We supply machine builders, who fit small robots into their own gluing and sealing stations. They ask us for a benchtop Cartesian dispensing robot with three straight axes and a turning tool shaft.

1. We expect to sell 400 a year as a middle-priced product.
2. The needle must reach a field of 510 x 510 mm over 150 mm of height. The tool must turn 360 degrees either way.
3. The table carries 11 kg of work and fixture. The tool shaft carries 6 kg.
4. Top speeds are 800 mm/s for table and head, 320 mm/s up and down, and 800 degrees/s turning. The straight axes must reach top speed within 0.4 s under full load.
5. The needle must return to a taught point within 0.05 mm.
6. It must hold standard 10 ml syringes, with a 19 mm barrel and a Luer lock to ISO 80369-7. The needle leans, to reach into corners, and its tip must stay in place as it turns. Syringes are changed without tools.
7. Our customers' own tools clamp on a 12 mm round shaft end.
8. Operators load from the front and the right, so both sides must stay open above the table.
9. It must work within a bench space 800 mm wide and 900 mm deep, without the work, under a shelf at 1,300 mm. Two people lift it, so it may weigh 50 kg at most.
10. Adhesive drips and dust fall on it. No opening above a guide or drive may face upward.
11. It runs on 230 V single phase at 200 W, and must also accept 110 V.
12. It must obey the customer's stop button and guard contact. The tool must not drop when power fails.

## Design

**1. What the loads come to**

I take a ramp of 0.35 s to 800 mm/s, which is 2.3 m/s².

- Table: 11 kg of work and about 1 kg of table need 12 x 2.3 = 28 N.
- Head: about 7 kg of head and 6 kg of tool need 13 x 2.3 = 30 N.
- Lift: 6 kg of tool and about 1 kg of slider, shaft and holder weigh 70 N. The ramp adds about 6 N.

The hardest case for the frame is the head at its far end with the full tool.

**2. One column at the rear left**

The work moves fore and aft on the table, and the head moves sideways on a beam.

- A portal with two columns would be stiffer. Its second column would obstruct the right side and widen the base from 592 to about 700 mm.
- A jointed arm would leave the sides open. At 600 mm of reach, one arc minute of joint error moves the needle 0.17 mm, over three times the allowance.
- Moving the column and beam over fixed work would put about 24 kg on the fore-aft drive instead of 12 kg.

So the beam is cantilevered. The needle's field begins 5 mm clear of the column, so a plate as wide as the field can pass it.

**3. Keeping the cantilever stiff**

At full reach, 130 N of head and tool hang 558 mm from the column's centre. With the beam's own weight, the column's foot sees about 94 N m.

- The column is an extrusion of 85 x 100 mm. Its 10 mm walls face sideways, where the larger moment acts.
- Four M8 bolts of 350 mm run from under the base's deck through the column into the beam. The column's section modulus over area is about 23 mm sideways, so that moment needs 94 N m / 0.023 m = 4.1 kN of clamping in total. The head's forward overhang of 165 mm adds 130 N x 0.165 m / 0.025 m = 0.9 kN. Together that is about 1.3 kN a bolt.
- The beam is 105 mm high and 100 mm deep, with a closed box behind its rails. A 5 mm lid closes the motor's window over the column.
- Under the deck, a deep rib before the column and the rear wall behind it carry its moment across the base.

**4. Belts across, a screw for the lift**

Table and head each have the same drive: a 60 mm five-phase stepper of 1.1 N m, a 16-tooth pulley and a 15 mm belt, at 48 mm a turn. Top speed is 1,000 rpm. A screw of 20 mm lead would need 2,400 rpm, where a stepper on 24 V has little torque left.

| Axis | Needed | Rated | Peak |
|---|---|---|---|
| Table | 28 N and friction | 80 N | 130 N |
| Head | 30 N and friction | 80 N | 130 N |
| Lift | 76 N and friction | 170 N | 280 N |

The lift uses a 12 mm ball screw of 20 mm lead, at 960 rpm. The motor's power-off brake of 0.8 N m holds 0.8 x 2π / 0.02 = 251 N against 70 N.

The table runs on two size 15 rails, the head on two of size 12 and the slider on one of size 12. Even with all 130 N on the tool axis, 126.5 mm before the blocks, the head's rails 51 mm apart see 130 x 126.5 / 51 = 322 N each from tipping.

**5. Turning a shaft that also slides**

A motor on the slider would add 0.37 kg to the lift and a moving cable. Instead, a 42 mm motor stays in the head and turns the nut of a 20 mm ball spline through a 5:1 belt. The shaft slides through that nut.

The drive gives 0.6 N m rated and 0.9 N m peak. At 14 rad/s in 0.35 s, 0.6 N m turns about 0.015 kg m². A 6 kg tool must therefore keep its mass within a radius of gyration of about 50 mm.

**6. A leaning needle whose tip stays put**

A cranked holder sets the syringe at 45 degrees, with the tip on the shaft's axis.

- One plate slides 7 mm either way and swivels in a slot of the arm, to trim the tip.
- A thumb screw closes a split ring on the barrel, and the air adapter comes off by a quarter turn.
- The arm hangs low enough to turn fully at the top of the stroke. Its screw heads pass 3.85 mm under the back of the head, even at the upper stop.
- At the bottom of the rated stroke the tip stands 4.5 mm above the bare table.

**7. Keeping drips off the guides**

A fixed cover lies over the table's guide. The carriage passes 2 mm under it and comes out at the sides, where the table's legs stand on it. On the beam a strip covers the rails, and the head's carriage reaches in through two slots that face forward.

**8. Wires, power and stopping**

The table has no wires. The harness climbs inside the column, and one 10 mm cable arches from beam to head with a 17-pin plug at each end. A drag chain would need its own tray along the beam, and the shelf height leaves room for the arch.

The motors take 6.3 A at most, or 151 W at 24 V, provided that the lift finishes before table and head run. Stop button and guard contact lie in series with the coils of two relays that feed the drivers, and with the brake.

**Making, at 400 a year**

- Base: sand-cast aluminium A356, milled on rim and pads. Walls are 5 mm, the deck 7 mm and the draft mostly 2.5 degrees. This volume does not repay a die-casting tool.
- Table bed, its cover, table, column, beam and head carriage: extruded 6063-T6. Rail seats carry 0.5 mm of stock for milling.
- Head plate, floor, bracket and slider: milled 6061-T6.
- Front and head covers, tray, flags and light brackets: laser-cut sheet, bent where needed.
- Spline housing and hub: turned.
- Second dowel of each pair: in a slot that points at the first, so scatter in spacing cannot stop assembly.
- Bought: motors, rails, screw, spline, bearings, belts, pulleys, sensors, 24 V supply and connectors.

**Assembly and service**

1. Build the table axis on its bed, bolt it to the base, then fit cover and table.
2. Set the column on its dowels.
3. Build the beam aside. Set it on the column's dowels, draw down the tie bolts and check that it is square to the table's rails.
4. Build the head on its plate. Lay the turning belt before disc and shaft go in. Tighten spline housing and ball nut only after shaft and screw have centred them.
5. Hang the head, plug in the arch and close the covers.
6. Plug up the tray beside the base, close the bottom, then fit feet and front cover.
7. Test earth and stop circuit, find the zeros, fit the holder and trim the tip.

**Check against the brief**

1. Volume: the processes suit 400 a year. Price: not costed.
2. Field and turning: met, 510 x 510 x 150 mm and 360 degrees either way. Beside the column only about 10 mm remain behind the holder for the air hose, so the hose's path is to be tested.
3. Loads of 11 and 6 kg: to be tested, also off centre. The needle sinks an estimated 0.26 mm at the far end with 6 kg, to be tested. Points must be taught with the tool on.
4. Speeds and ramp: met by calculation on the straight axes, with friction to be tested. Turning is met by calculation too: 800 degrees/s is 667 rpm at its motor, where the drive still gives 0.6 N m. Its ramp is limited by tool inertia, as above.
5. Return within 0.05 mm: to be tested. A full motor step is 48 / 500 = 0.096 mm, so the drivers must microstep.
6. Syringe: met, including the change without tools. The ring's 19.1 mm bore takes the 19 mm barrel, and the 10 mm Luer collar passes the holder's 12 mm eye. How closely the trimmed tip stays in place as it turns, and after a change of syringe, is to be tested.
7. Shaft end: met, 12 mm.
8. Open front and right: met.
9. Space: met in plan for all but cable, air hose and outside plugs, about 722 x 773 mm with table, head and holder at their extremes. With the head at the left, the cable should rise to about 1,100 mm and may bulge past the base's left side; both are to be tested, as are hose and plugs in the 78 mm of width and 127 mm of depth left over. Mass: an estimated 44 to 47 kg against 50 kg, to be weighed before release.
10. Drips: met at the guides of table and head, and at the head's lid. A lid set inside the cover would leave a joint of 0.3 mm round the rim that faces up. So the cover ends below the lid, and the lid reaches 1 mm out over it: the joint faces sideways.
11. Supply: accepts both voltages. The 200 W is to be tested, since controls and supply losses add to the motors' 151 W.
12. Power failure: missed if the lift's belt is broken. By calculation the brake has 3.6 times the holding force needed, but it holds the screw through that belt, so a broken belt would let the tool fall. Before release the brake must therefore move from the motor to the screw itself, where 0.8 N m holds the same 251 N; its room, and how much higher head and cable then stand under the shelf, have to be worked out. While the lift is powered this brake is open, so a belt that breaks then still drops the tool, and the customer's guard must keep hands out. The stop circuit and the driver boards at full current are to be tested.

The model does not have this change yet: it still shows the brake on the lift's motor.

I accept four trade-offs. The motors have no encoders, so a lost step shows only at the next homing. The turning axis finds the same zero on every turn, so the operator must see that the air hose is unwound. Only the lift has a brake. On a stop the drivers must therefore slow table and head on the energy that these give back; how long and how far these two, the lift and the unbraked turning tool still run at full load is to be tested before release, since the customer sets the guard's distance by the longest of these times. Changing the turning belt means taking the shaft out.

design.py (build123d, millimetres) builds the pieces and their assembly, and ends with product, the parts list, where each made piece names the folder of its shop programs. Its other words: bodies: what moves as one, the first standing still; joins: how the copies of a body hold; joints: a tree, each at 0 in the pose drawn; stops: copies that meet at the end of a range; loops: pins that close a linkage; couples: gears, screws, belts and cables; cables: drawn only; order: each copy with the way it comes from, and how far; show: about six seconds of the product at work; along: threaded on before the wire is fixed; carries: the load of its use; yearly: how many are made in a year; spec: the ratings, loads, sizes and flows of such a product; drives: what moves each axis; tools: tool points with their payload. Part 1 of 4:

FILE: design.py
"""Benchtop dispensing robot with four axes: table X, head Y, tool shaft Z and R."""
import math
from functools import cache

from build123d import *


RIGHT, LEFT, BACK, FRONT, UP, DOWN = (1, 0, 0), (-1, 0, 0), (0, 1, 0), (0, -1, 0), (0, 0, 1), (0, 0, -1)
BOTH = (-1, 1)
PITCH = {3: 0.5, 4: 0.7, 5: 0.8, 6: 1.0, 8: 1.25}
TAP_DRILL = {3: 2.5, 4: 3.3, 5: 4.2, 6: 5.0, 8: 6.8}
CLEAR = {3: 3.4, 4: 4.5, 5: 5.5, 6: 6.6, 8: 9.0}
COUNTERBORE = {3: 6.5, 4: 8.0, 5: 10.0}
CLINCH_HOLE = 4.2  # for M3
DRILL_POINT = math.tan(math.radians(20))
LEAD = 0.5  # lead-in chamfer of seats, pilots and dowel holes
SKIM = 0.5  # stock on the seats of extrusions
STEEL_T, COVER_T, TRAY_T, BOARD_T = 1.2, 1.5, 1.5, 1.6
DOWEL_D, DOWEL_L = 6, 16
DOWEL_DEPTH, SMALL_DOWEL_D, SMALL_DOWEL_DEPTH = DOWEL_L / 2 + 1, 4, 7  # the holes of the piece that is set on them
DOWEL_SLOT_RUN, DOWEL_SLOT_PLAY = 2, 0.03  # the second dowel of each pair stands in a slot, so much longer and wider than itself

# Base
BASE_W, BASE_D, RIM_Z, DECK_Z = 592, 556, 19.5, 116
DRAFT, BASE_R, DECK_EDGE = 2.5, 13, 4
WALL, DECK_T, RIB_T, CAST_FILLET = 5, 7, 4, 3
CROSS_RIBS, CROSS_RIB_Z, LONG_RIB_Z = (160, 296, 432), 62, 84
LONG_RIBS = [(116, 500), (136, 480), (116, 500), (116, 480)]  # staggered from bay to bay; only the one at the column's pad runs through
TROUGH_HALF, TROUGH_Y, TROUGH_Z, TROUGH_PADS = 59, 42, 92.5, (34, 48)
PAD_Z, PAD_UNDER_Z, SPOT_FACE = 117, 102, 2
DEEP_RIB_END, DEEP_RIB_Z = 400, 24  # the rib before the column carries its moment across the base, with the rear wall
FRONT_NOTCHES, REAR_NOTCH = [(40, 150, 72), (186, 272, 72)], (388, 574, 83)
HORNS, HORN_W, HORN_Y, HORN_Z, HORN_TOE = (26, 168, 366, BASE_W - 26), 9, (-45, -7), 99, 34  # they carry the front cover
HORN_DRAFT, HORN_R = 1, 3  # slim, so that they freeze with the wall
FOOT_D, FOOT_H = 30, 18
FEET = [(x, y) for x in (18, BASE_W - 18) for y in (52, BASE_D - 52)]
TRAY_BOSSES = [(x, y) for x in (11, BASE_W - 11) for y in (210, 370)] + [(x, BASE_D - 11) for x in (200, 372)]
FOOT_BOSS_W, TRAY_BOSS_W = 16, 12  # at the rim, where each is fed from its riser

# Front cover and its panel
NOSE_X, NOSE_Y, KNEE_Z, NOSE_SLOPE, NOSE_R = (15, BASE_W - 15), -56, 97, 14, 2
NOSE_Z = FOOT_H - COVER_T
NOSE_SCREWS, NOSE_LIP_Y = [(x, -38) for x in HORNS], 2.5
SLOPE = Location(Plane((0, NOSE_Y, KNEE_Z), x_dir=RIGHT, z_dir=(0, -math.sin(math.radians(NOSE_SLOPE)), math.cos(math.radians(NOSE_SLOPE)))))
OVERLAY_AT, OVERLAY = (100, 29), (54, 43, 0.5)
DISPLAY_AT, DISPLAY = (102, 30), (25, 19, 7.5)
KEYS = [(135, 20), (135, 38)]
PANEL_POSTS, PANEL_DEPTH = [(x, y) for x in (78, 122) for y in (13, 45)], 8
PANEL_BOARD_AT, PANEL_BOARD = (107, 29), (72, 42)
FRONT_PORTS = [(46, 65), (46, 41)]
CARD_X, CARD_Z, CARD = 227, 38, (56, 60, 10)
CARD_POSTS = [(CARD_X + s * 33, y) for s in BOTH for y in (-42, -8)]
DSUB = {9: (30.8, 25, 16.9), 37: (69.4, 63.5, 55.4)}  # IEC 60807: flange, screw spacing, shell

# Tray and what stands on it
TRAY_BACK, BOARD_Z = 551, FOOT_H + 10
MAIN_AT, MAIN_BOARD, MAIN_PROPS = (165, 95), (170, 110), [(-5, 18), (-5, -36)]
DRIVERS_AT, DRIVER_BOARD = [(70 + 90 * k, 275) for k in range(4)], (84, 120)
POWER_AT, POWER_BOARD, POWER_PROPS = (470, 100), (140, 100), [(0, 45), (0, -45)]
SUPPLY_AT, SUPPLY = (497, 335), (115, 215, 30)
SUPPLY_SCREWS = [(sx * 25, sy * 75) for sx in BOTH for sy in BOTH]
AIR_AT, REAR_TOP, REAR_ROWS = (215, 182), 80, (32, 61)
FAN_AT, REAR_PORTS = (423, 52), [(466, z) for z in REAR_ROWS]
IO_AT, INLET_AT = [(522, z) for z in REAR_ROWS]
FAN, FAN_HOLES, INLET, INLET_HOLES = (50, 15), 40, (47, 28, 56), 58
EARTH_AT, EARTH_STUD_D, LUG_T, LUG_BARREL, EARTH_NUT_H = (548, 485), 4, 0.8, (7, 13, 4.2), 3.2

# Sockets on the boards, from each board's middle
MAIN_PLUGS = {"Y driver": (-63, 48), "Z driver": (-42, 48), "R driver": (-21, 48), "X driver": (0, 48), "power": (56, 48),
              "fan": (78, 20), "switch box": (78, 5), "interlock": (78, -10), "X sensor": (78, -24), "Y sensor": (-78, 28), "head": (-78, 9),
              "computer": (-66, -48), "pendant": (-46, -48), "panel": (-20, -48), "card": (11, -48), "IO": (38, -16)}
DRIVER_PLUGS = {"main": (-16, -53), "power": (22, -53), "motor": (0, 53)}
POWER_PLUGS = {"supply": (52, 43), "main": (-63, -20), **{axis: (-54 + 14 * k, 43) for k, axis in enumerate("YZRX")}}
HEAD_PLUGS = {"Z in": (0, 30), "Z motor": (0, 18), "R in": (-10, 5), "R motor": (-10, -5), "signals": (13, 5), "brake": (18, -5), "Z sensor": (-8, -31), "R sensor": (8, -31)}
PANEL_PLUG, PLUG_IN = (-7, -15.5), 5
LEAD_Z, MOTOR_LEAD, THIN_LEAD = 55, 4, 2.5

# Belt lane, the same on X and Y: its x runs along the travel, its z rises from the floor of the lane
TRAVEL, FLOOR_T, RIDE = 510, 6, 24.5
OVERRUN = 1  # on X, Y and Z the bumpers stand so far beyond each end of the rated travel
SEAT_IN = 19.5
MOTOR, MOTOR_L, MOTOR_HOLES, MOTOR_PILOT, MOTOR_FLANGE, BRAKE_L = 60, 56, 50, 36, 7, 42
LANE_ROTOR, SMALL_ROTOR = (8, 24, 30, 52), (5, 20, 22, 45)  # shaft, its length outside, core, depth inside
MOTOR_SCREWS = [(sx * MOTOR_HOLES / 2, sy * MOTOR_HOLES / 2) for sx in BOTH for sy in BOTH]
PULLEY_R, BELT_T, BELT_W, BELT_Z = 7.25, 1.2, 15, 7.5  # HTD 3M, 16 teeth; the belt's back is 1.2 thick, its teeth 1.74 wide
IDLER_Z, IDLER_FLANGE, IDLER_RIM, IDLER_RACE = (6.4, 23.6), 10, 0.8, (7, 20)
IDLER_PLATE, IDLER_SCREW_Y, JACK_AT = (22, 38, 6), 14.5, (7, 3)
CLAMP_L, CLAMP_Y, CLAMP_Z, CLAMP_SCREWS = 20, (-4, 16), (3, RIDE - STEEL_T), (-6, 6)
CLAMP_SLIT, CLAMP_GROOVE, CLAMP_PLATE_T, BELT_SQUEEZE = 4, 1.7, 2, 0.1
CLAMP_PLATE_Y, CLAMP_GRUBS = PULLEY_R + BELT_T - BELT_SQUEEZE, [(x, BELT_Z + BELT_W / 2) for x in (-5, 5)]
FLAG_Y, FLAG_TIP, SENSOR_HOLES, SENSOR_IN = -14.5, 5.5, 8.5, 3
LEAD_HOLE, LEAD_HOLE_D = (22, -12.5), 12  # the sensor's plug passes it
BUMPER_D, BUMPER_H, LANE_BUMPER, LANE_BUMPER_Z = 10, 5, (12, 36, 8), RIDE
RAIL = {12: (8, 25, 13, 27, 20), 15: (10, 40, 16, 32, 25)}  # rail height and pitch; height, width and hole spacing of the block
BLOCK_THREAD = {12: 3.5, 15: 4}  # depth of the blocks' M3
BLOCK = {"12C": (12, 34.7, 15), "12H": (12, 45.4, 20), "15C": (15, 42.1, 20)}  # rail size, length, hole spacing along it

# X axis
X_MID, X_FLOOR_Z, X_BED, X_POSE = 325, 100.5, (50, 662), 328
X_LANE = Location(Plane((X_MID, 0, X_FLOOR_Z), x_dir=BACK, z_dir=UP))
X_COVER_HALF, X_COVER_TOP, X_COVER_T, X_END_T, X_TONGUE_T = 73, 39.5, 6, 10, 5
X_COVER_SCREW_Y, X_END_Z, X_END_SCREWS = 65, 16, [(s * y, 2) for s in BOTH for y in (33, 42.5)]
KEEL_HALF, LEDGE_HALF, LEDGE_Z, X_SEAT_OUT = 56, 68, (18, 23), 46.5
X_RAIL_Y, X_RAIL_L, X_BLOCK_X, X_MOTOR, X_IDLER, X_CLAMP = 33, 610, 22, 80, 647, 7
X_BOLTS = [(x, s * 41) for x in (96, 242, 388, 534) for s in BOTH]
X_DOWELS = [(136, 41), (496, 41)]
X_CARRIAGE, X_SUNK = (76, 167, 7), 2.2
X_START = X_BED[0] + LANE_BUMPER[0] + X_CARRIAGE[0] / 2
X_END_RECESS = ((X_MID - X_COVER_HALF - 3, X_MID + X_COVER_HALF + 3), (X_BED[0] - X_END_T - 3, X_BED[0] + 3), DECK_Z - 0.5)
X_WINDOW = ((X_MID - 33, X_MID + 33), (X_MOTOR - 32, X_START + 40))
TABLE_L, TABLE_HALF, TABLE_Z, TABLE_LEG, TABLE_SKIRT = 200, 88, (42, 46), 75, 84
TABLE_SCREWS, TABLE_SUNK = [(sx * 30, sy * 79.5) for sx in BOTH for sy in BOTH], 4.5
TABLE_ROW, TABLE_DEPTH = (TABLE_LEG + TABLE_HALF) / 2, 9
TABLE_GRID = [(45 * k, s * TABLE_ROW) for k in range(-2, 3) for s in BOTH]  # blind, in the solid legs
TABLE_DOWELS = [(s * 67.5, TABLE_ROW) for s in BOTH]
TABLE_SOCKETS, TABLE_SOCKET = [(sx * 25, sy * 20) for sx in BOTH for sy in BOTH], (4.1, 3)

# Column and beam
COLUMN_AT, COLUMN, COLUMN_R, COLUMN_WALL = (52.5, 496), (85, 100), 4, (10, 5)  # walls
TIE_RODS, TIE_ROD_L = [(sx * 25, sy * 38.5) for sx in BOTH for sy in BOTH], 350
COLUMN_DOWELS = [(0, -42), (0, 42)]
BEAM_X, BEAM_HALF, BEAM_Z, BEAM_FACE, BEAM_BACK, BEAM_WALL = (18, 668), 52.5, 493.5, 36, -64, 5
BEAM_Y = COLUMN_AT[1] - COLUMN[1] / 2
Y_LANE = Location(Plane((0, BEAM_Y + BEAM_FACE, BEAM_Z), x_dir=RIGHT, z_dir=FRONT))
SLOT, STRIP_T = (33, 40), 3
CAP_T, CAP_LAP, CAP_LIP, CAP_DISH, CAP_SCREW_Y, CAP_SEAT = 8, 15, 2, 4, 46, 3
STOP_L, STOP_HALF, STOP_SCREW_AT, STOP_SEAT, STOP_NOTCH, STRIP_SCREW_Y = CAP_LAP, 19, (-1, 13), 24.5, (3.5, 6.5), 5
STOPS_X = (BEAM_X[0] + CAP_LAP - STOP_L / 2, BEAM_X[1] - CAP_LAP + STOP_L / 2)
Y_RAIL_Y, Y_SEAT_OUT, Y_RAIL_L, Y_BLOCK_X, Y_MOTOR, Y_IDLER, Y_POSE = 25.5, 34.5, 620, 29, 49, 634, 349
Y_SLED_HALF, Y_SLED_T, Y_BOX_HALF, Y_LIP_Z, Y_FRONT_T = 47, 5, 47, 39, 8
Y_SLED_AT, Y_SLED_NOTCH = -12, (42, 22)  # the sled sits left of the head's middle, so that the needle's field begins 5 clear of the column
Y_START = BEAM_X[0] + STOP_L + LANE_BUMPER[0] + Y_SLED_NOTCH[0] - Y_SLED_AT
WINDOW_X, WINDOW_HALF, LID_X, LID_HALF, LID_T = 112, 31.5, 128, 45, 5
LID_SCREWS = [(x, s * 36.5) for x in (26, 57, 88, 119) for s in BOTH] + [(119, 0)]
BEAM_SOCKET, HARNESS_HOLE = (66, -30), (80.5, -27)
SOCKET_D, SOCKET_FLANGE, SOCKET_SHELL, SOCKET_NUT_H, SOCKET_BORE, SOCKET_THREAD = 30, 3, 17, 4, 17, (23, 1)  # M23 connector
PLUG_Z, PLUG_FLATS_Z, PLUG_TAPPED, GLAND_THREAD = (9.5, 32), 12, 10, (20, 1.5)
ARCH_D, RELIEF_NUT, RELIEF_L, RELIEF_BENDS = 10, 31, 72, (32, 5)

# Head. Its origin lies on the tool shaft, in the underside of its floor.
HEAD_Z, REACH = 473, 115
HEAD = Pos(Y_POSE, BEAM_Y - REACH, HEAD_Z)
HEAD_HALF, HEAD_TOP, HEAD_BOW, BOW_ANGLE, BOW_FLAT, HEAD_BACK = 70, 332, -41, 24, 3, 110
HEAD_IN, HEAD_LOW = HEAD_HALF - COVER_T, BEAM_Z - Y_BOX_HALF - HEAD_Z
PLATE_Y, PLATE_TOP, HEAD_FLOOR_T, DADO, TOP_T, TOP_LAP = (40, 48), 283, 10, 1, 3, 1  # the lid laps over the cover, so that their joint faces sideways
Y_FRONT = BEAM_FACE + REACH - PLATE_Y[1]
HANG_SCREWS = [(s * 58, z) for s in BOTH for z in (16, 36)]
HANG_DOWELS = [(s * 42, 24) for s in BOTH]
FLOOR_SCREWS_X, BRACKET_SCREWS_X, BRACKET_DOWELS_X = (-58, -22, 22, 58), (-58, -10, 58), (-40, 20)
FLOOR_DOWELS = [(s * 40, HEAD_FLOOR_T / 2) for s in BOTH]
SIDE_SCREWS = [(44, 262), (44, 167), (12, 5)]
BACK_SCREWS_X, BACK_SCREWS_Z = (-30, 30), (81, 296)
HEAD_SOCKET = (-45, 82)
POSTS, POST_H = [(s * 61, y) for s in BOTH for y in (-4, 103)], 30
HEAD_BOARD_AT, HEAD_BOARD, HEAD_POST, WIRE_HOLE, WIRE_HOLE_D = (-35, 215), (54, 76), 8, (-38, 148), 20

# Z axis
Z_TRAVEL, Z_LOW, Z_POSE = 150, 76, 201  # at the lower stop the needle stands 3.5 over the bare table
Z_RAIL_Z, Z_RAIL_L, Z_BLOCK_Z = 180.5, 204, 28.5
RAIL_PINS, RAIL_PIN_OUT = [(-8, Z_RAIL_Z + s * 75) for s in BOTH], 2.5  # the rail's left side bears on them
FLOAT = 0.6  # play of spline housing and ball nut in their seats: shaft and screw centre them, with the slider down, before their screws are tightened
SHELF_T, SLIDER_H, SLIDER_Y, SLIDER_LEFT = 15, 50, (19, 27), -20
SCREW_AT, SCREW_LEAD, NUT_D, NUT_PCD, NUT_FLANGE = (44, 18), 20, 24, 32, 8
NUT_SCREWS = [(NUT_PCD / 2 * math.cos(math.radians(a)), NUT_PCD / 2 * math.sin(math.radians(a))) for a in (60, 120, 240, 300)]
BRACKET_Y, BRACKET_T, BRACKET_THIN, BRACKET_WINDOW = (-10, HEAD_BACK), 16, 6, ((-52, -12), (0, 32))
BRACKET_TOP = PLATE_TOP + BRACKET_T
Z_CENTRES, Z_MOTOR_Y, Z_TENSION, Z_PULLEY_R = 63, 79, 1.6, 9.15  # 20 teeth of 3 mm pitch on a belt of 186
Z_MOTOR_AT = (SCREW_AT[0] - math.sqrt(Z_CENTRES**2 - (Z_MOTOR_Y - SCREW_AT[1]) ** 2), Z_MOTOR_Y)
RETAINER_D, RETAINER_BORE, RETAINER_T = 36, 19, 2
RETAINER_SCREWS = [(14.5 * math.cos(math.radians(a)), 14.5 * math.sin(math.radians(a))) for a in (30, 150, 270)]
Z_STOP_X, Z_STOP = 28, (12, 11, 22)
Z_STOP_SCREWS_Z, Z_BUMPER_Y = (53, 60), 21.5
Z_FLAG_SCREWS_Z, Z_SENSOR_Z = (27, 45), 262

# R axis
SHAFT_D, SHAFT_END, SHAFT_SHOULDER, TOOL_D = 20, -51, -31, 12
SPLINE_D, SPLINE_L, HUB_D, HUB_TOP, KEY_Z = 35, 63, 45, 70, 51.5
HOUSING_D, HOUSING_TOP, SPIGOT_D, R_BEARINGS = 73, 47, 62, (7, 40)
HOUSING_SCREWS = [(33.5, 0), (0, 33.5), (-33.5, 0), (0, -33.5)]
DISC_SCREWS = [(14.5 * math.cos(math.radians(a)), 14.5 * math.sin(math.radians(a))) for a in (90, 210, 330)]
R_MOTOR_AT, R_MOTOR_Z, R_BRACKET_T, R_BRACKET_SCREWS = (-47, 14), 76, 2, [(-60, 50), (-34, 50)]
R_MOTOR_SCREWS = [(sx * 15.5, sy * 15.5) for sx in BOTH for sy in BOTH]
R_WHEEL_R, R_PINION_R, R_BELT_Z = 31.6, 6.1, 56.5  # 100 and 20 teeth of 2 mm pitch

# Holder. The syringe's x runs up from the needle's tip, which lies on the shaft's axis
ARM_Z, ARM_T, ARM_L, ARM_HUB_D, ARM_HUB_TOP, ARM_SCREWS_X = -63, 4, 82, 23, -37, (64.5, 71)
ARM_SLOT_W, ARM_TRIM = 3.6, 7  # the tilt plate slides and swivels in the arm's slot, to set the tip on the shaft's axis
TIP_Z, TILT, TILT_T, TILT_NECK = -198, 45, 8, 61
SYRINGE = Pos(0, 0, TIP_Z) * Rot(0, -TILT, 0)
BAR_X, BAR_Z, BAR_W, BAR_PAD, BAR_SCREWS_X = (40, 105), (22, 30), 14, (49, 77, 36), (83, 91)
CRADLE_FOOT_T, CRADLE_SCREWS_Y, RING_T, RING_D, BARREL_D, SLEEVE_L = 6, (-3.5, 3.5), 6, 28, 19, 14
EYE_D, EYE_BORE, RING_REBATE = 18, 12, 1
RING_X = (BAR_X[1] - RING_REBATE, BAR_X[1] - RING_REBATE + RING_T)
RING_LUG, RING_SLIT, THUMB_Y = (22, 5), 1, 17.5  # behind the barrel
BAR_MID = sum(BAR_Z) / 2
BARREL_TOP, EAR_R, EAR_T, LUER_Z = 121, 15, 2, (24, 31)  # the ears point fore and aft
COLLAR_D, COLLAR_BORE, COLLAR_Z = 10, 8, (26, 33)  # Luer lock, ISO 80369-7

BEARINGS = {"608": (8, 22, 7, 12.5), "688": (8, 16, 5, 10.6), "6900": (10, 22, 6, 13.8), "6809": (45, 58, 7, 49.5)}
PRESS_SEAT = BEARINGS["6809"][1] - 0.02  # N7
FOOT_SEAT = (BEARINGS["688"][1] + 0.01, BEARINGS["688"][2] + 1.5)  # G7, and deep: the screw's lower bearing floats
PRESS_JOURNAL = {name: BEARINGS[name][0] + grip for name, grip in (("688", 0.005), ("6809", 0.01))}  # k5


# ---------------------------------------------------------------- features

def spots(points, way, frame=Location()):
    """Places at the points, with z along way."""
    return [frame * Location(Plane(origin=p, z_dir=way)) for p in points]


def level(points, z, shift=(0, 0)):
    return [(x + shift[0], y + shift[1], z) for x, y in points]


def upright(points, y, shift=(0, 0)):
    return [(x + shift[0], y, z + shift[1]) for x, z in points]


def corners(size, inset=5):
    return [(sx * (size[0] / 2 - inset), sy * (size[1] / 2 - inset)) for sx in BOTH for sy in BOTH]


def rail_holes(size, length, middle=0):
    pitch = RAIL[size][1]
    count = (length - 10) // pitch + (size == 12)
    return [middle + pitch * (k - (count - 1) / 2) for k in range(count)]


def block_holes(kind, x=0, y=0):
    size, _, along = BLOCK[kind]
    return [(x + sx * along / 2, y + sy * RAIL[size][4] / 2) for sx in BOTH for sy in BOTH]


@cache
def turned(*profile):
    """A round solid about z from its (radius, z) profile."""
    with BuildPart() as solid:
        with BuildSketch(Plane.XZ):
            Polygon(*profile, align=None)
        revolve(axis=Axis.Z)
    return solid.part


def plain(d, depth):
    return turned((0, 0), (d / 2, 0), (d / 2, -depth), (0, -depth))


def tapped(m, depth):
    """A blind thread, drilled three pitches deeper."""
    r, floor = TAP_DRILL[m] / 2, -depth - 3 * PITCH[m]
    return turned((0, 0), (m / 2, 0), (m / 2, -depth), (r, -depth), (r, floor), (0, floor - r * DRILL_POINT))


def counterbored(m, depth, sunk, wider=0):
    r, big = (CLEAR[m] + wider) / 2, COUNTERBORE[m] / 2
    return turned((0, 0), (big, 0), (big, -sunk), (r, -sunk), (r, -depth), (0, -depth))


def countersunk(m, depth):
    r, big = CLEAR[m] / 2, 1.12 * m
    return turned((0, 0), (big, 0), (r, r - big), (r, -depth), (0, -depth))


def seat(d, depth):
    """A bored seat with its lead-in."""
    return turned((0, 0), (d / 2 + LEAD, 0), (d / 2, -LEAD), (d / 2, -depth), (0, -depth))


def reamed(d, depth):
    """A blind dowel hole with its lead-in."""
    r = d / 2 - 0.05
    return turned((0, 0), (d / 2 + LEAD, 0), (d / 2, -LEAD), (d / 2, -depth), (r, -depth), (r, -depth - 1), (0, -depth - 1 - r * DRILL_POINT))


def sink(hole, way, points, frame=Location()):
    """Holes at the points of a face that looks along way."""
    with Locations(*spots(points, way, frame)):
        add(hole, mode=Mode.SUBTRACT)


def dowel_pair(d, depth, way, points, through=False):
    """The first dowel places the piece, in a reamed hole; the second only aims it, in a slot that points at the first."""
    first, second = (Vector(*p) for p in points)
    mouth, width = Plane(second, x_dir=second - first, z_dir=way), d + DOWEL_SLOT_PLAY
    sink(seat(d, depth) if through else reamed(d, depth), way, [first])
    with BuildSketch(mouth) as slot:
        SlotCenterToCenter(DOWEL_SLOT_RUN, width)
    with BuildSketch(mouth) as lead_in:
        SlotCenterToCenter(DOWEL_SLOT_RUN, width + 2 * LEAD)
    extrude(slot.sketch, -depth, mode=Mode.SUBTRACT)
    extrude(lead_in.sketch, -LEAD, taper=45, mode=Mode.SUBTRACT)


def slab(x, y, z, mode=Mode.ADD):
    with Locations((min(x), min(y), min(z))):
        Box(abs(x[1] - x[0]), abs(y[1] - y[0]), abs(z[1] - z[0]), align=Align.MIN, mode=mode)


def field(u, v, r=0.0, mode=Mode.ADD):
    with Locations((sum(u) / 2, sum(v) / 2)):
        if r:
            RectangleRounded(abs(u[1] - u[0]), abs(v[1] - v[0]), r, mode=mode)
        else:
            Rectangle(abs(u[1] - u[0]), abs(v[1] - v[0]), mode=mode)


def mirrored(half):
    """An outline from its right half."""
    return half + [(-u, v) for u, v in reversed(half)]


def near(sketch, *points):
    return [v for v in sketch.vertices() if any(math.dist((v.X, v.Y), p) < 0.01 for p in points)]


def bent(outside, t, r):
    """The section of a bent strip from the corners of its outside; all bends turn left."""
    points = [Vector(*p) for p in outside]
    normals = [Vector(a.Y - b.Y, b.X - a.X).normalized() for a, b in zip(points, points[1:])]
    inside = [p + (m + n) * (t / (1 + m.dot(n))) for p, m, n in zip(points, normals[:1] + normals, normals + normals[-1:])]
    with BuildSketch() as section:
        with BuildLine():
            FilletPolyline(*points, radius=r + t)
            FilletPolyline(*inside, radius=r)
            Line(points[0], inside[0])
            Line(points[-1], inside[-1])
        make_face()
    return section.sketch


def run(section, plane, span):
    """A section drawn out along the plane's normal."""
    extrude(plane.offset(span[0]) * section, span[1] - span[0], dir=plane.z_dir)


def dsub_cutout(pins):
    _, spacing, shell = DSUB[pins]
    with BuildSketch() as cutout:
        Polygon(*mirrored([(shell / 2 + 0.3, -5), (shell / 2 + 1.9, 5)]), align=None)
        fillet(cutout.vertices(), 2.5)
        with Locations((-spacing / 2, 0), (spacing / 2, 0)):
            Circle(1.6)
    return cutout.sketch


# ---------------------------------------------------------------- base

def lean(z):
    return (z - RIM_Z) * math.tan(math.radians(DRAFT))


def drafted(x, y, z, r, edge=0, draft=DRAFT):
    """A block that narrows upward, with its top edges rounded."""
    with BuildPart() as block:
        with BuildSketch(Plane.XY.offset(z[0])):
            field(x, y, r)
        extrude(amount=z[1] - z[0], taper=draft)
        if edge:
            fillet(block.edges().group_by(Axis.Z)[-1], edge)
    return block.part


def bays(ribs, length, z):
    """The spans between the walls and the ribs at that height."""
    edges = [WALL + lean(z), *(e for rib in ribs for e in rib), length - WALL - lean(z)]
    return list(zip(edges[::2], edges[1::2]))


def base_room(stock):
    """The hollow of the base, between its ribs and bosses."""
    radius = lambda z: BASE_R - WALL - lean(z)
    cross = lambda z: [(y - RIB_T / 2 - lean(z) + lean(CROSS_RIB_Z), y + RIB_T / 2 + lean(z) - lean(CROSS_RIB_Z)) for y in CROSS_RIBS]
    trough = (X_MID - TROUGH_HALF - WALL, X_MID + TROUGH_HALF + WALL)
    along = lambda ribs: sorted([trough, *((x - RIB_T / 2, x + RIB_T / 2) for x in ribs)])
    low = RIM_Z - stock
    ceiling = lambda x, y: PAD_UNDER_Z if x[0] < COLUMN_AT[0] and y[1] > COLUMN_AT[1] else DECK_Z - DECK_T
    rows = [drafted(bays([], BASE_W, CROSS_RIB_Z)[0], y, (CROSS_RIB_Z, LONG_RIB_Z), radius(CROSS_RIB_Z)) for y in bays(cross(CROSS_RIB_Z), BASE_D, CROSS_RIB_Z)]
    cells = [drafted(x, y, (LONG_RIB_Z, ceiling(x, y)), radius(LONG_RIB_Z), CAST_FILLET)
             for y, ribs in zip(bays(cross(LONG_RIB_Z), BASE_D, LONG_RIB_Z), LONG_RIBS) for x in bays(along(ribs), BASE_W, LONG_RIB_Z)]
    cells.append(drafted((trough[0] + RIB_T, trough[1] - RIB_T), (WALL + lean(LONG_RIB_Z), TROUGH_Y - WALL - 2), (LONG_RIB_Z, DECK_Z - DECK_T), radius(LONG_RIB_Z), CAST_FILLET))
    with BuildPart() as room:
        add([drafted(bays([], BASE_W, low)[0], bays([], BASE_D, low)[0], (low, CROSS_RIB_Z), radius(low)), *rows, *cells])
        with BuildSketch(Plane.XY.offset(low)):
            for points, width in ((FEET, FOOT_BOSS_W), (TRAY_BOSSES, TRAY_BOSS_W)):
                for x, y in points:
                    SlotCenterPoint(min([(0, y), (BASE_W, y), (x, 0), (x, BASE_D)], key=lambda p: math.dist(p, (x, y))), (x, y), width)
        extrude(amount=DECK_Z - low, taper=-1.5, mode=Mode.SUBTRACT)
        with BuildSketch(Plane.XY.offset(DEEP_RIB_Z)):
            field((0, DEEP_RIB_END), (CROSS_RIBS[-1] - RIB_T / 2, CROSS_RIBS[-1] + RIB_T / 2))
        extrude(amount=DECK_Z - DEEP_RIB_Z, taper=-DRAFT, mode=Mode.SUBTRACT)
    return room.part


def horn(x, stock):
    """A gusset before the front wall: the cover is screwed under its toe and rests on its top."""
    low, more = RIM_Z - stock, stock * math.tan(math.radians(HORN_DRAFT))
    with BuildPart() as gusset:
        add(drafted((x - HORN_W / 2 - more, x + HORN_W / 2 + more), (HORN_Y[0] - more, 9), (low, HORN_Z + stock), HORN_R + more, draft=HORN_DRAFT))
        with BuildSketch(Plane.YZ.offset(x)):
            Polygon((HORN_Y[0] - 1, HORN_TOE), (HORN_Y[1], HORN_Z), (HORN_Y[1], DECK_Z), (HORN_Y[0] - 1, DECK_Z), align=None)
        extrude(amount=HORN_W, both=True, mode=Mode.SUBTRACT)
    return gusset.part


def base_outside(stock):
    """The base before it is hollowed, with stock on its rim and pads."""
    low, out = RIM_Z - stock, lean(RIM_Z - stock)
    bed_z = X_FLOOR_Z - FLOOR_T
    with BuildPart() as outside:
        add(drafted((out, BASE_W - out), (out, BASE_D - out), (low, DECK_Z), BASE_R - out, DECK_EDGE))
        with BuildPart(mode=Mode.SUBTRACT) as trough:
            with BuildSketch(Plane.XY.offset(TROUGH_Z)):
                field((X_MID - TROUGH_HALF, X_MID + TROUGH_HALF), (TROUGH_Y, BASE_D + 20), 3.5)
            extrude(amount=DECK_Z - TROUGH_Z + 1, taper=-DRAFT)
            fillet(trough.edges().group_by(Axis.Z)[0], 2)
        add([drafted([X_MID + s * b for b in TROUGH_PADS], (X_BED[0] + 10, BASE_D - 8), (TROUGH_Z, bed_z + stock), 5) for s in BOTH])
        add(drafted(*[(c - w / 2 - 1, c + w / 2 + 1) for c, w in zip(COLUMN_AT, COLUMN)], (DECK_Z - 1, PAD_Z + stock), COLUMN_R + 1))
        add([horn(x, stock) for x in HORNS])
    return outside.part


def base_casting(stock=0):
    low, out = RIM_Z - stock, lean(RIM_Z - stock)
    with BuildPart() as casting:
        add(base_outside(stock))
        for (x0, x1, top), y in [(notch, (-10, 20)) for notch in FRONT_NOTCHES] + [(REAR_NOTCH, (BASE_D - 20, BASE_D + 10))]:
            with BuildSketch(Plane.XZ.offset(-y[0])) as notch:
                Polygon((x0 + out, low), (x1 - out, low), (x1 - lean(top), top), (x0 + lean(top), top), align=None)
                fillet(notch.vertices().group_by(Axis.Y)[-1], CAST_FILLET)
            extrude(amount=y[0] - y[1], mode=Mode.SUBTRACT)
        add(base_room(stock), mode=Mode.SUBTRACT)
    return casting.part


def make_base():
    bed_z = X_FLOOR_Z - FLOOR_T
    on_bed = lambda points, z: [(X_MID - b, a, z) for a, b in points]
    with BuildPart() as base:
        add(base_casting())
        with BuildSketch(Plane.XY.offset(TROUGH_Z)):  # window for the X motor and its sensor lead
            field(*X_WINDOW, 6.5)
        extrude(amount=-10, mode=Mode.SUBTRACT)
        with BuildSketch(Plane.XY.offset(X_END_RECESS[2])):  # milled, so that the X end clears the deck whatever the casting's height
            field(*X_END_RECESS[:2], 5)
        extrude(amount=1, mode=Mode.SUBTRACT)
        sink(plain(CLEAR[5], 12), UP, on_bed(X_BOLTS, bed_z))
        sink(plain(COUNTERBORE[5], SPOT_FACE), DOWN, on_bed(X_BOLTS, LONG_RIB_Z))
        sink(seat(DOWEL_D, 12), UP, on_bed(X_DOWELS, bed_z))
        sink(plain(CLEAR[8], 16), UP, level(TIE_RODS, PAD_Z, COLUMN_AT))
        sink(plain(18, SPOT_FACE), DOWN, level(TIE_RODS, PAD_UNDER_Z, COLUMN_AT))
        sink(reamed(DOWEL_D, DOWEL_L / 2), UP, level(COLUMN_DOWELS, PAD_Z, COLUMN_AT))
        sink(plain(44, 16), UP, [(COLUMN_AT[0] + 10, COLUMN_AT[1], PAD_Z)])
        sink(tapped(6, 14), DOWN, level(FEET, RIM_Z))
        sink(tapped(4, 10), DOWN, level(TRAY_BOSSES + NOSE_SCREWS, RIM_Z))
    return base.part


def board_posts():
    boards = [(MAIN_AT, corners(MAIN_BOARD) + MAIN_PROPS), (POWER_AT, corners(POWER_BOARD) + POWER_PROPS)] + [(at, corners(DRIVER_BOARD)) for at in DRIVERS_AT]
    return [(x + u, y + v) for (x, y), holes in boards for u, v in holes]


def make_tray():
    flange_x, flat_end = (REAR_NOTCH[0] + 7, REAR_NOTCH[1] - 7), TRAY_BACK - 2 * TRAY_T
    with BuildPart() as tray:
        with BuildSketch(Plane.XY.offset(FOOT_H)) as flat:
            field((2, BASE_W - 2), (2, BASE_D - 2), BASE_R - 2)
            field((NOSE_X[0] + 4, NOSE_X[1] - 4), (NOSE_Y + 5, 20), 3)
            field((flange_x[0] - 2, flange_x[1] + 2), (flat_end - 2, BASE_D), mode=Mode.SUBTRACT)
            field(flange_x, (flat_end - 4, flat_end))
            for points, d in ((FEET, CLEAR[6]), (TRAY_BOSSES + NOSE_SCREWS, CLEAR[4]), ([EARTH_AT], EARTH_STUD_D), (board_posts() + CARD_POSTS, CLINCH_HOLE), (level(SUPPLY_SCREWS, 0, SUPPLY_AT), CLEAR[4])):
                with Locations(*points):
                    Circle(d / 2, mode=Mode.SUBTRACT)
            with Locations(AIR_AT):  # air comes in here
                with GridLocations(10, 0, 32, 1):
                    SlotOverall(40, 4, rotation=90, mode=Mode.SUBTRACT)
        extrude(amount=TRAY_T)
        run(bent([(flat_end - 1, FOOT_H), (TRAY_BACK, FOOT_H), (TRAY_BACK, REAR_TOP)], TRAY_T, TRAY_T), Plane.YZ, flange_x)
        with BuildSketch(Plane.XZ.offset(-TRAY_BACK)):
            for at, pins in [(IO_AT, 37)] + [(at, 9) for at in REAR_PORTS]:
                with Locations(at):
                    add(dsub_cutout(pins))
            with Locations(INLET_AT):
                RectangleRounded(INLET[0] + 0.6, INLET[1] + 0.6, 1)
                with GridLocations(INLET_HOLES, 0, 2, 1):
                    Circle(CLINCH_HOLE / 2)
            with Locations(FAN_AT):
                with GridLocations(FAN_HOLES, FAN_HOLES, 2, 2):
                    Circle(CLEAR[3] / 2)
                for k, length in enumerate((22, 36, 43, 46, 43, 36, 22)):
                    with Locations((0, 6 * (k - 3))):
                        SlotOverall(length, 4)
        extrude(amount=TRAY_T, mode=Mode.SUBTRACT)
    return tray.part


def make_front_cover():
    t, out, rise = COVER_T, NOSE_R + COVER_T, math.tan(math.radians(NOSE_SLOPE))
    back = lambda z: lean(z) - 0.6
    top_y = NOSE_LIP_Y
    top_z = KNEE_Z + (top_y - NOSE_Y) * rise
    knee = out * math.tan(math.radians(45 - NOSE_SLOPE / 2))
    brow = out * math.tan(math.radians(45 + NOSE_SLOPE / 2))
    section = bent([(top_y, HORN_Z), (top_y, top_z), (NOSE_Y, KNEE_Z), (NOSE_Y, NOSE_Z), (NOSE_Y + 28, NOSE_Z)], t, NOSE_R)
    with BuildSketch() as slope:  # between its bends the slope reaches out to the sides
        with Locations(Location((NOSE_Y, KNEE_Z), NOSE_SLOPE)):
            field((knee + 1, math.hypot(top_y - NOSE_Y, top_z - KNEE_Z) - brow - 1), (-2 * t, t))
        add(section, mode=Mode.INTERSECT)
    with BuildPart() as cover:
        run(section, Plane.YZ, (NOSE_X[0] + out, NOSE_X[1] - out))
        run(slope.sketch, Plane.YZ, (NOSE_X[0] + t + 0.5, NOSE_X[1] - t - 0.5))
        with BuildSketch(Plane.XY.offset(NOSE_Z + out + 0.6)):  # the bends of the two sides
            add(bent([(NOSE_X[0], NOSE_Y + 8), (NOSE_X[0], NOSE_Y), (NOSE_X[1], NOSE_Y), (NOSE_X[1], NOSE_Y + 8)], t, NOSE_R))
            field((NOSE_X[0] + out, NOSE_X[1] - out), (NOSE_Y, 0), mode=Mode.SUBTRACT)
        extrude(amount=KNEE_Z - knee - NOSE_Z - out - 1.2)
        for x in (NOSE_X[0], NOSE_X[1] - t):
            with BuildSketch(Plane.YZ.offset(x)):
                Polygon((NOSE_Y + out + 0.6, NOSE_Z), (back(NOSE_Z), NOSE_Z), (back(top_z), KNEE_Z + (back(top_z) - NOSE_Y) * rise), (NOSE_Y + out + 0.6, KNEE_Z + (out + 0.6) * rise), align=None)
            extrude(amount=t)
        with BuildSketch(Plane.XZ.offset(-NOSE_Y)):
            with Locations(*FRONT_PORTS):
                add(dsub_cutout(9))
            with Locations((CARD_X, CARD_Z + CARD[2] / 2)):
                RectangleRounded(CARD[0] + 1.5, CARD[2] + 1.5, 1)
        extrude(amount=-t, mode=Mode.SUBTRACT)
        with BuildSketch(Plane(SLOPE)):
            with Locations(DISPLAY_AT):
                RectangleRounded(DISPLAY[0] + 1.5, DISPLAY[1] + 1.5, 1)
            with Locations(*KEYS):
                Circle(4.5)
            with Locations(*PANEL_POSTS):
                Circle(CLINCH_HOLE / 2)
        extrude(amount=-t, mode=Mode.SUBTRACT)
        sink(plain(CLEAR[4], t), DOWN, level(NOSE_SCREWS, NOSE_Z))
    return cover.part


def make_overlay():
    with BuildPart() as overlay:
        with BuildSketch():
            RectangleRounded(*OVERLAY[:2], 3)
            with Locations((DISPLAY_AT[0] - OVERLAY_AT[0], DISPLAY_AT[1] - OVERLAY_AT[1])):
                RectangleRounded(DISPLAY[0] - 2, DISPLAY[1] - 2, 1, mode=Mode.SUBTRACT)
        extrude(amount=OVERLAY[2])
    return overlay.part


def bare_board(size, holes):
    with BuildPart() as board:
        with BuildSketch():
            Rectangle(*size)
            with Locations(*holes):
                Circle(1.6, mode=Mode.SUBTRACT)
        extrude(amount=BOARD_T)
    return board.part


def make_main_board():
    return bare_board(MAIN_BOARD, corners(MAIN_BOARD) + MAIN_PROPS)


def make_power_board():
    return bare_board(POWER_BOARD, corners(POWER_BOARD) + POWER_PROPS)


def make_driver_board():
    return bare_board(DRIVER_BOARD, corners(DRIVER_BOARD))


def make_head_board():
    return bare_board(HEAD_BOARD, corners(HEAD_BOARD))


def make_panel_board():
    return bare_board(PANEL_BOARD, [(x - PANEL_BOARD_AT[0], y - PANEL_BOARD_AT[1]) for x, y in PANEL_POSTS])


# ---------------------------------------------------------------- belt lane

def lane_holes(motor, idler, sensor):
    """What X bed and beam share: the holes for motor, idler plate and home sensor."""
    sink(seat(MOTOR_PILOT + 0.05, FLOOR_T), DOWN, [(motor, 0, -FLOOR_T)])
    sink(tapped(4, 8.5), DOWN, level(MOTOR_SCREWS, -FLOOR_T, (motor, 0)))
    sink(plain(4, FLOOR_T), UP, [(idler, s * IDLER_SCREW_Y, 0) for s in BOTH])
    sink(plain(3, FLOOR_T), UP, [(sensor + s * SENSOR_HOLES, FLAG_Y, 0) for s in BOTH])
    sink(plain(LEAD_HOLE_D, FLOOR_T), UP, level([LEAD_HOLE], 0, (sensor, 0)))


def make_idler_post():
    top = IDLER_RACE[1] - 0.2  # short, so that the washer clamps the idler's sleeve
    with BuildPart() as post:
        with BuildSketch(Plane.XZ):
            Polygon((0, 0.3), (2.7, 0.3), (3.015, 0.9), (3.015, IDLER_PLATE[2]), (3.5, IDLER_PLATE[2]), (3.5, IDLER_RACE[0]), (2.49, IDLER_RACE[0]), (2.49, top - 0.3), (2.2, top), (0, top), align=None)
        revolve(axis=Axis.Z)
        sink(tapped(3, 7), UP, [(0, 0, top)])
    return post.part


def make_idler_plate():
    length, width, t = IDLER_PLATE
    with BuildPart() as plate:
        with BuildSketch():
            RectangleRounded(length, width, 2)
            with Locations((0, -IDLER_SCREW_Y), (0, IDLER_SCREW_Y)):
                SlotOverall(10.5, CLEAR[4], mode=Mode.SUBTRACT)
        extrude(amount=t)
        sink(seat(6, t), UP, [(0, 0, t)])
        sink(tapped(3, 14), RIGHT, [(length / 2, *JACK_AT)])
    return plate.part


def make_belt_clamp():
    """One run of the endless belt passes through the slit; two set screws and a plate press six of its teeth into the grooves."""
    with BuildPart() as clamp:
        slab((-CLAMP_L / 2, CLAMP_L / 2), CLAMP_Y, CLAMP_Z)
        sink(tapped(3, 8), UP, [(x, 0, CLAMP_Z[1]) for x in CLAMP_SCREWS])
        sink(plain(CLAMP_GROOVE, CLAMP_Z[1] - BELT_Z), UP, [(3 * k + 1.5, PULLEY_R - 0.3, CLAMP_Z[1]) for k in range(-3, 3)])
        slab((-CLAMP_L, CLAMP_L), (PULLEY_R, PULLEY_R + CLAMP_SLIT), (BELT_Z, RIDE), Mode.SUBTRACT)
        sink(plain(4, CLAMP_Y[1] - PULLEY_R - CLAMP_SLIT), BACK, upright(CLAMP_GRUBS, CLAMP_Y[1]))
    return clamp.part


def make_clamp_plate():
    with BuildPart() as plate:
        with BuildSketch(Plane.XZ.offset(-CLAMP_PLATE_Y)):
            field((-CLAMP_L / 2, CLAMP_L / 2), (BELT_Z, BELT_Z + BELT_W), 1)
        extrude(amount=-CLAMP_PLATE_T)
    return plate.part


def make_home_flag():
    y = FLAG_Y - STEEL_T / 2
    with BuildPart() as flag:
        run(bent([(CLAMP_Y[1], RIDE), (y, RIDE), (y, FLAG_TIP)], STEEL_T, STEEL_T), Plane.YZ, (-CLAMP_L / 2, CLAMP_L / 2))
        sink(plain(CLEAR[3], STEEL_T), UP, [(x, 0, RIDE) for x in CLAMP_SCREWS])
    return flag.part


# ---------------------------------------------------------------- X axis

X_SEAT_Z, Y_SEAT_Z = RIDE - RAIL[15][2], RIDE - RAIL[12][2]
X_RAIL_HOLES = [(x, s * X_RAIL_Y) for s in BOTH for x in rail_holes(15, X_RAIL_L, sum(X_BED) / 2)]
X_BLOCKS = [(sx * X_BLOCK_X, sy * X_RAIL_Y) for sy in BOTH for sx in BOTH]
X_BLOCK_HOLES = [p for x, y in X_BLOCKS for p in block_holes("15C", x, y)]
X_SENSOR, Y_SENSOR = X_START + X_CLAMP + SENSOR_IN, Y_START + Y_SLED_AT + SENSOR_IN


def x_bed_section():
    top = X_SEAT_Z + SKIM
    with BuildSketch() as section:
        Polygon(*mirrored([(KEEL_HALF, -FLOOR_T), (KEEL_HALF, LEDGE_Z[0]), (LEDGE_HALF, LEDGE_Z[0]), (LEDGE_HALF, LEDGE_Z[1]), (KEEL_HALF - 5, LEDGE_Z[1]), (KEEL_HALF - 5, 0),
                           (X_SEAT_OUT, 0), (X_SEAT_OUT, top + 2), (X_RAIL_Y + 7, top + 2), (X_RAIL_Y + 7, top), (SEAT_IN, top), (SEAT_IN, 0)]), align=None)
        fillet(section.vertices(), 0.4)
    return section.sketch


def make_x_bed():
    with BuildPart() as bed:
        run(x_bed_section(), Plane.YZ, X_BED)
        slab(X_BED, (-X_RAIL_Y - 7.5, X_RAIL_Y + 8), (X_SEAT_Z, RIDE), Mode.SUBTRACT)  # rail seats; the first rail bears on its shoulder
        lane_holes(X_MOTOR, X_IDLER, X_SENSOR)
        sink(tapped(3, 8), UP, level(X_RAIL_HOLES, X_SEAT_Z))
        sink(tapped(5, 10), DOWN, level(X_BOLTS, -FLOOR_T))
        dowel_pair(DOWEL_D, DOWEL_DEPTH, DOWN, level(X_DOWELS, -FLOOR_T))
        for x, way in zip(X_BED, (LEFT, RIGHT)):
            sink(tapped(4, 12), way, [(x, *at) for at in X_END_SCREWS])
    return bed.part


def make_x_end():
    half, top = X_COVER_HALF, X_COVER_TOP - X_COVER_T
    with BuildPart() as end:
        with BuildSketch(Plane.YZ) as outline:
            Polygon(*mirrored([(KEEL_HALF, -FLOOR_T), (KEEL_HALF, X_END_Z), (half, X_END_Z), (half, top)]), align=None)
            fillet(near(outline, (KEEL_HALF, X_END_Z), (-KEEL_HALF, X_END_Z)), 3.2)
        extrude(amount=X_END_T)
        slab((X_TONGUE_T, X_END_T), (-half, half), (-FLOOR_T, X_END_Z), Mode.SUBTRACT)
        sink(countersunk(4, X_TONGUE_T), RIGHT, [(X_TONGUE_T, *at) for at in X_END_SCREWS])
        sink(plain(CLEAR[3], X_TONGUE_T), RIGHT, [(X_TONGUE_T, *JACK_AT)])
        sink(tapped(3, 8), UP, [(X_END_T / 2, s * X_COVER_SCREW_Y, top) for s in BOTH])
    return end.part


X_COVER_SCREWS = [(x, s * X_COVER_SCREW_Y, X_COVER_TOP) for x in (X_BED[0] - X_END_T / 2, X_BED[1] + X_END_T / 2) for s in BOTH]


def x_cover_section():
    with BuildSketch() as section:
        field((-X_COVER_HALF, X_COVER_HALF), (X_COVER_TOP - X_COVER_T, X_COVER_TOP))
        fillet(section.vertices().group_by(Axis.Y)[-1], 2)
        fillet(section.vertices().group_by(Axis.Y)[0], 0.4)
    return section.sketch


def make_x_cover():
    with BuildPart() as cover:
        run(x_cover_section(), Plane.YZ, (X_BED[0] - X_END_T, X_BED[1] + X_END_T))
        sink(plain(CLEAR[3], X_COVER_T), UP, X_COVER_SCREWS)
    return cover.part


def make_x_carriage():
    length, width, t = X_CARRIAGE
    with BuildPart() as carriage:
        with BuildSketch(Plane.XY.offset(RIDE)):
            RectangleRounded(length, width, 2)
        extrude(amount=t)
        sink(counterbored(3, t, X_SUNK), UP, level(X_BLOCK_HOLES + [(X_CLAMP + x, 0) for x in CLAMP_SCREWS], RIDE + t))
        sink(plain(4, t), UP, level(TABLE_SCREWS, RIDE + t))
    return carriage.part


def table_section():
    leg = RIDE + X_CARRIAGE[2]
    with BuildSketch() as section:
        Polygon(*mirrored([(TABLE_LEG, TABLE_Z[0]), (TABLE_LEG, leg), (TABLE_SKIRT, leg), (TABLE_SKIRT, RIDE), (TABLE_HALF, RIDE), (TABLE_HALF, TABLE_Z[1] + SKIM)]), align=None)
        fillet(section.vertices(), 0.4)
    return section.sketch

def make_table():
    top = TABLE_Z[1]
    with BuildPart() as table:
        run(table_section(), Plane.YZ, (-TABLE_L / 2, TABLE_L / 2))
        slab((-TABLE_L, TABLE_L), (-TABLE_L, TABLE_L), (top, top + 1), Mode.SUBTRACT)
        sink(counterbored(4, 15, TABLE_SUNK), UP, level(TABLE_SCREWS, top))
        sink(tapped(4, TABLE_DEPTH), UP, level(TABLE_GRID, top))  # M4 for the fixture
        sink(reamed(4, TABLE_DEPTH), UP, level(TABLE_DOWELS, top))  # 4 H7 for the fixture's dowels
        sink(plain(*TABLE_SOCKET), UP, level(TABLE_SOCKETS, top))  # blind, for a light fixture's pegs
    return table.part


# ---------------------------------------------------------------- column and beam

COLUMN_H = BEAM_Z - BEAM_HALF - PAD_Z
Y_RAIL_HOLES = [(x, s * Y_RAIL_Y) for s in BOTH for x in rail_holes(12, Y_RAIL_L, sum(BEAM_X) / 2)]
Y_BLOCKS = [(Y_SLED_AT + sx * Y_BLOCK_X, sy * Y_RAIL_Y) for sy in BOTH for sx in BOTH]
Y_BLOCK_HOLES = [p for x, y in Y_BLOCKS for p in block_holes("12C", x, y)]


def column_section():
    side, half = [size / 2 - wall for size, wall in zip(COLUMN, COLUMN_WALL)]
    boss = 8.5
    with BuildSketch() as room:
        Rectangle(2 * side, 2 * half)
        for x, y in TIE_RODS:
            field((x - math.copysign(boss, x), 2 * x), (y - math.copysign(boss, y), 2 * y), boss, Mode.SUBTRACT)
        for x, y in COLUMN_DOWELS:
            SlotCenterPoint((x, math.copysign(half + 5, y)), (x, y), 13, mode=Mode.SUBTRACT)
        fillet([v for v in room.vertices() if abs(abs(v.Y) - half) < 0.01 or abs(abs(v.X) - side) < 0.01], 1.5)
    with BuildSketch() as section:
        RectangleRounded(*COLUMN, COLUMN_R)
        add(room.sketch, mode=Mode.SUBTRACT)
        with Locations(*TIE_RODS):
            Circle(CLEAR[8] / 2, mode=Mode.SUBTRACT)
    return section.sketch


def make_column():
    with BuildPart() as column:
        run(column_section(), Plane.XY, (0, COLUMN_H))
        dowel_pair(DOWEL_D, DOWEL_DEPTH, DOWN, level(COLUMN_DOWELS, 0))
        sink(reamed(DOWEL_D, DOWEL_L / 2), UP, level(COLUMN_DOWELS, COLUMN_H))
    return column.part


def beam_section():
    top, inner, rear = Y_SEAT_Z + SKIM, BEAM_HALF - BEAM_WALL, BEAM_BACK + BEAM_WALL
    with BuildSketch() as section:
        Polygon(*mirrored([(BEAM_HALF, BEAM_BACK), (BEAM_HALF, BEAM_FACE), (SLOT[1], BEAM_FACE), (SLOT[1], 0), (Y_SEAT_OUT, 0), (Y_SEAT_OUT, top + 1.5),
                           (Y_RAIL_Y + 5.5, top + 1.5), (Y_RAIL_Y + 5.5, top), (SEAT_IN, top), (SEAT_IN, 0)]), align=None)
        field((SLOT[1], inner - 1), (9, BEAM_FACE - 7), mode=Mode.SUBTRACT)
        fillet(section.vertices(), 0.4)
        with BuildSketch(mode=Mode.SUBTRACT) as room:
            Polygon((inner, -FLOOR_T), (-inner, -FLOOR_T), (-inner, rear + 15), (-SLOT[1], rear + 15), (-SLOT[1], rear), (inner, rear), align=None)
            fillet(room.vertices(), 1.5)
    return section.sketch


def under_beam(points):
    """Points of the column's top, in the beam's coordinates."""
    return [(COLUMN_AT[0] + x, -BEAM_HALF, BEAM_FACE - COLUMN[1] / 2 - y) for x, y in points]


def make_beam():
    with BuildPart() as beam:
        run(beam_section(), Plane.YZ, BEAM_X)
        slab(BEAM_X, (-Y_RAIL_Y - 6, Y_RAIL_Y + 6.5), (Y_SEAT_Z, RIDE), Mode.SUBTRACT)  # rail seats; the lower rail bears on its shoulder
        lane_holes(Y_MOTOR, Y_IDLER, Y_SENSOR)
        sink(tapped(3, 8), UP, level(Y_RAIL_HOLES, Y_SEAT_Z))
        sink(plain(5, FLOOR_T), UP, [(x + end * STOP_SCREW_AT[0], s * STOP_SCREW_AT[1], 0) for x, end in zip(STOPS_X, BOTH) for s in BOTH])
        with BuildSketch(Plane.XY.offset(BEAM_BACK)):  # the motor goes in here
            field((0, WINDOW_X), (-WINDOW_HALF, WINDOW_HALF), 6.5)
        extrude(amount=BEAM_WALL, mode=Mode.SUBTRACT)
        sink(plain(4, BEAM_WALL), DOWN, level(LID_SCREWS, BEAM_BACK))
        sink(plain(8, BEAM_HALF - SLOT[1]), FRONT, under_beam(TIE_RODS))
        dowel_pair(DOWEL_D, DOWEL_DEPTH, FRONT, under_beam(COLUMN_DOWELS))
        with BuildSketch(Plane.XZ.offset(BEAM_HALF)):
            with Locations(HARNESS_HOLE):
                RectangleRounded(19, 30, 6.5)
        extrude(amount=-BEAM_WALL, mode=Mode.SUBTRACT)
        sink(plain(SOCKET_THREAD[0] + 0.5, BEAM_WALL), BACK, upright([BEAM_SOCKET], BEAM_HALF))
        for x, way in zip(BEAM_X, (LEFT, RIGHT)):
            sink(tapped(4, 9), way, [(x, s * CAP_SCREW_Y, 0) for s in BOTH])
    return beam.part


def cap_section():
    front, edge = BEAM_FACE + CAP_LIP, 6
    with BuildSketch() as section:
        with BuildLine():
            Polyline((CAP_T, front - edge - CAP_LIP), (CAP_T, front), (-CAP_LAP, front), (-CAP_LAP, BEAM_FACE), (0, BEAM_FACE), (0, BEAM_BACK), (CAP_T, BEAM_BACK), (CAP_T, BEAM_BACK + edge))
            ThreePointArc((CAP_T, BEAM_BACK + edge), (CAP_T - CAP_DISH, (BEAM_FACE + BEAM_BACK) / 2), (CAP_T, front - edge - CAP_LIP))
        make_face()
        fillet(near(section, (CAP_T, front), (CAP_T, BEAM_BACK)), 2)
        fillet(near(section, (-CAP_LAP, front), (-CAP_LAP, BEAM_FACE), (0, BEAM_BACK)), 0.4)
    return section.sketch


def make_beam_cap():
    with BuildPart() as cap:
        run(cap_section(), Plane.XZ, (-BEAM_HALF, BEAM_HALF))
        sink(counterbored(4, CAP_T, CAP_T - CAP_SEAT), RIGHT, [(CAP_T, s * CAP_SCREW_Y, 0) for s in BOTH])
    return cap.part


STRIP_SCREWS = [(x, s * STRIP_SCREW_Y, BEAM_FACE) for x in STOPS_X for s in BOTH]


def make_beam_strip():
    with BuildPart() as strip:
        slab((BEAM_X[0] + 2, BEAM_X[1] - 2), (-SLOT[0], SLOT[0]), (BEAM_FACE - STRIP_T, BEAM_FACE))
        sink(countersunk(3, STRIP_T), UP, STRIP_SCREWS)
    return strip.part


def make_stop_block():
    """Its back, at +x, bears on the beam's cap."""
    top, (x, y) = BEAM_FACE - STRIP_T, STOP_SCREW_AT
    with BuildPart() as block:
        slab((-STOP_L / 2, STOP_L / 2), (-STOP_HALF, STOP_HALF), (0.0, top))
        with BuildSketch():  # room for the head of the tension screw
            field((STOP_L / 2 - STOP_NOTCH[0], STOP_L), (JACK_AT[0] - 6.5, JACK_AT[0] + 6.5), 3.2)
        extrude(amount=STOP_NOTCH[1], mode=Mode.SUBTRACT)
        sink(counterbored(5, top, top - STOP_SEAT), UP, [(x, s * y, top) for s in BOTH])
        sink(tapped(3, 8), UP, [(0, s * STRIP_SCREW_Y, top) for s in BOTH])
        sink(plain(CLEAR[3], STOP_L), LEFT, [(-STOP_L / 2, *JACK_AT)])
    return block.part


def make_motor_lid():
    """It closes the beam's box over the column, and carries its shear."""
    with BuildPart() as lid:
        with BuildSketch(Plane.XY.offset(BEAM_BACK)):
            field((BEAM_X[0], LID_X), (-LID_HALF, LID_HALF), 3)
            with Locations(*LID_SCREWS):
                Circle(CLEAR[4] / 2, mode=Mode.SUBTRACT)
        extrude(amount=-LID_T)
    return lid.part


UPSTAND_Z = BEAM_FACE + REACH - HEAD_BACK
BEAM_MID = BEAM_Z - HEAD_Z


def y_carriage_section():
    """A box round the beam's strip: its fins pass through the two slots."""
    fin, wall = (SLOT[0] + 1, SLOT[1] - 1), 5
    with BuildSketch() as section:
        Polygon(*mirrored([(fin[1], RIDE), (fin[1], Y_LIP_Z), (Y_BOX_HALF, Y_LIP_Z), (Y_BOX_HALF, Y_FRONT + SKIM)]), align=None)
        field((Y_BOX_HALF, BEAM_HALF + 13), (UPSTAND_Z, UPSTAND_Z + 6))
        Polygon(*mirrored([(fin[0], RIDE + Y_SLED_T), (fin[0], Y_LIP_Z + wall), (Y_BOX_HALF - wall, Y_LIP_Z + wall), (Y_BOX_HALF - wall, Y_FRONT - Y_FRONT_T)]), align=None, mode=Mode.SUBTRACT)
        fillet(section.vertices(), 0.4)
    return section.sketch


def make_y_carriage():
    inner = [(x, y) for x, y in Y_BLOCK_HOLES] + [(Y_SLED_AT + x, 0) for x in CLAMP_SCREWS]
    with BuildPart() as carriage:
        run(y_carriage_section(), Plane.YZ, (-HEAD_IN, HEAD_IN))
        slab((-HEAD_IN, HEAD_IN), (-BEAM_HALF, BEAM_HALF), (Y_FRONT, Y_FRONT + 1), Mode.SUBTRACT)
        for s in BOTH:
            slab((Y_SLED_AT + s * Y_SLED_HALF, s * HEAD_HALF), (-SLOT[1], SLOT[1]), (RIDE, Y_LIP_Z), Mode.SUBTRACT)
        with BuildSketch(Plane.XY.offset(RIDE)):  # the bumpers meet the sled in these notches
            for s in BOTH:
                field((Y_SLED_AT + s * Y_SLED_NOTCH[0], s * HEAD_HALF), (-Y_SLED_NOTCH[1], Y_SLED_NOTCH[1]), 3.2)
        extrude(amount=Y_SLED_T, mode=Mode.SUBTRACT)
        with BuildSketch(Plane.XZ.offset(-BEAM_HALF)):  # windows in the fins, for the heads of the block screws
            for s in BOTH:
                field((Y_SLED_AT + s * (Y_BLOCK_X - 13), Y_SLED_AT + s * (Y_BLOCK_X + 13)), (RIDE + Y_SLED_T, Y_LIP_Z), 3.2)
        extrude(amount=2 * BEAM_HALF, mode=Mode.SUBTRACT)
        sink(plain(6.5, Y_FRONT - Y_LIP_Z + 2), UP, level(inner, Y_FRONT))
        sink(plain(CLEAR[3], Y_SLED_T), DOWN, level(inner, RIDE))
        sink(plain(5, Y_FRONT_T), UP, level(HANG_SCREWS, Y_FRONT, (0, -BEAM_MID)))
        sink(seat(DOWEL_D, Y_FRONT_T), UP, level(HANG_DOWELS, Y_FRONT, (0, -BEAM_MID)))
        sink(plain(3, 6), DOWN, [(x, BACK_SCREWS_Z[0] - BEAM_MID, UPSTAND_Z) for x in BACK_SCREWS_X])
    return carriage.part
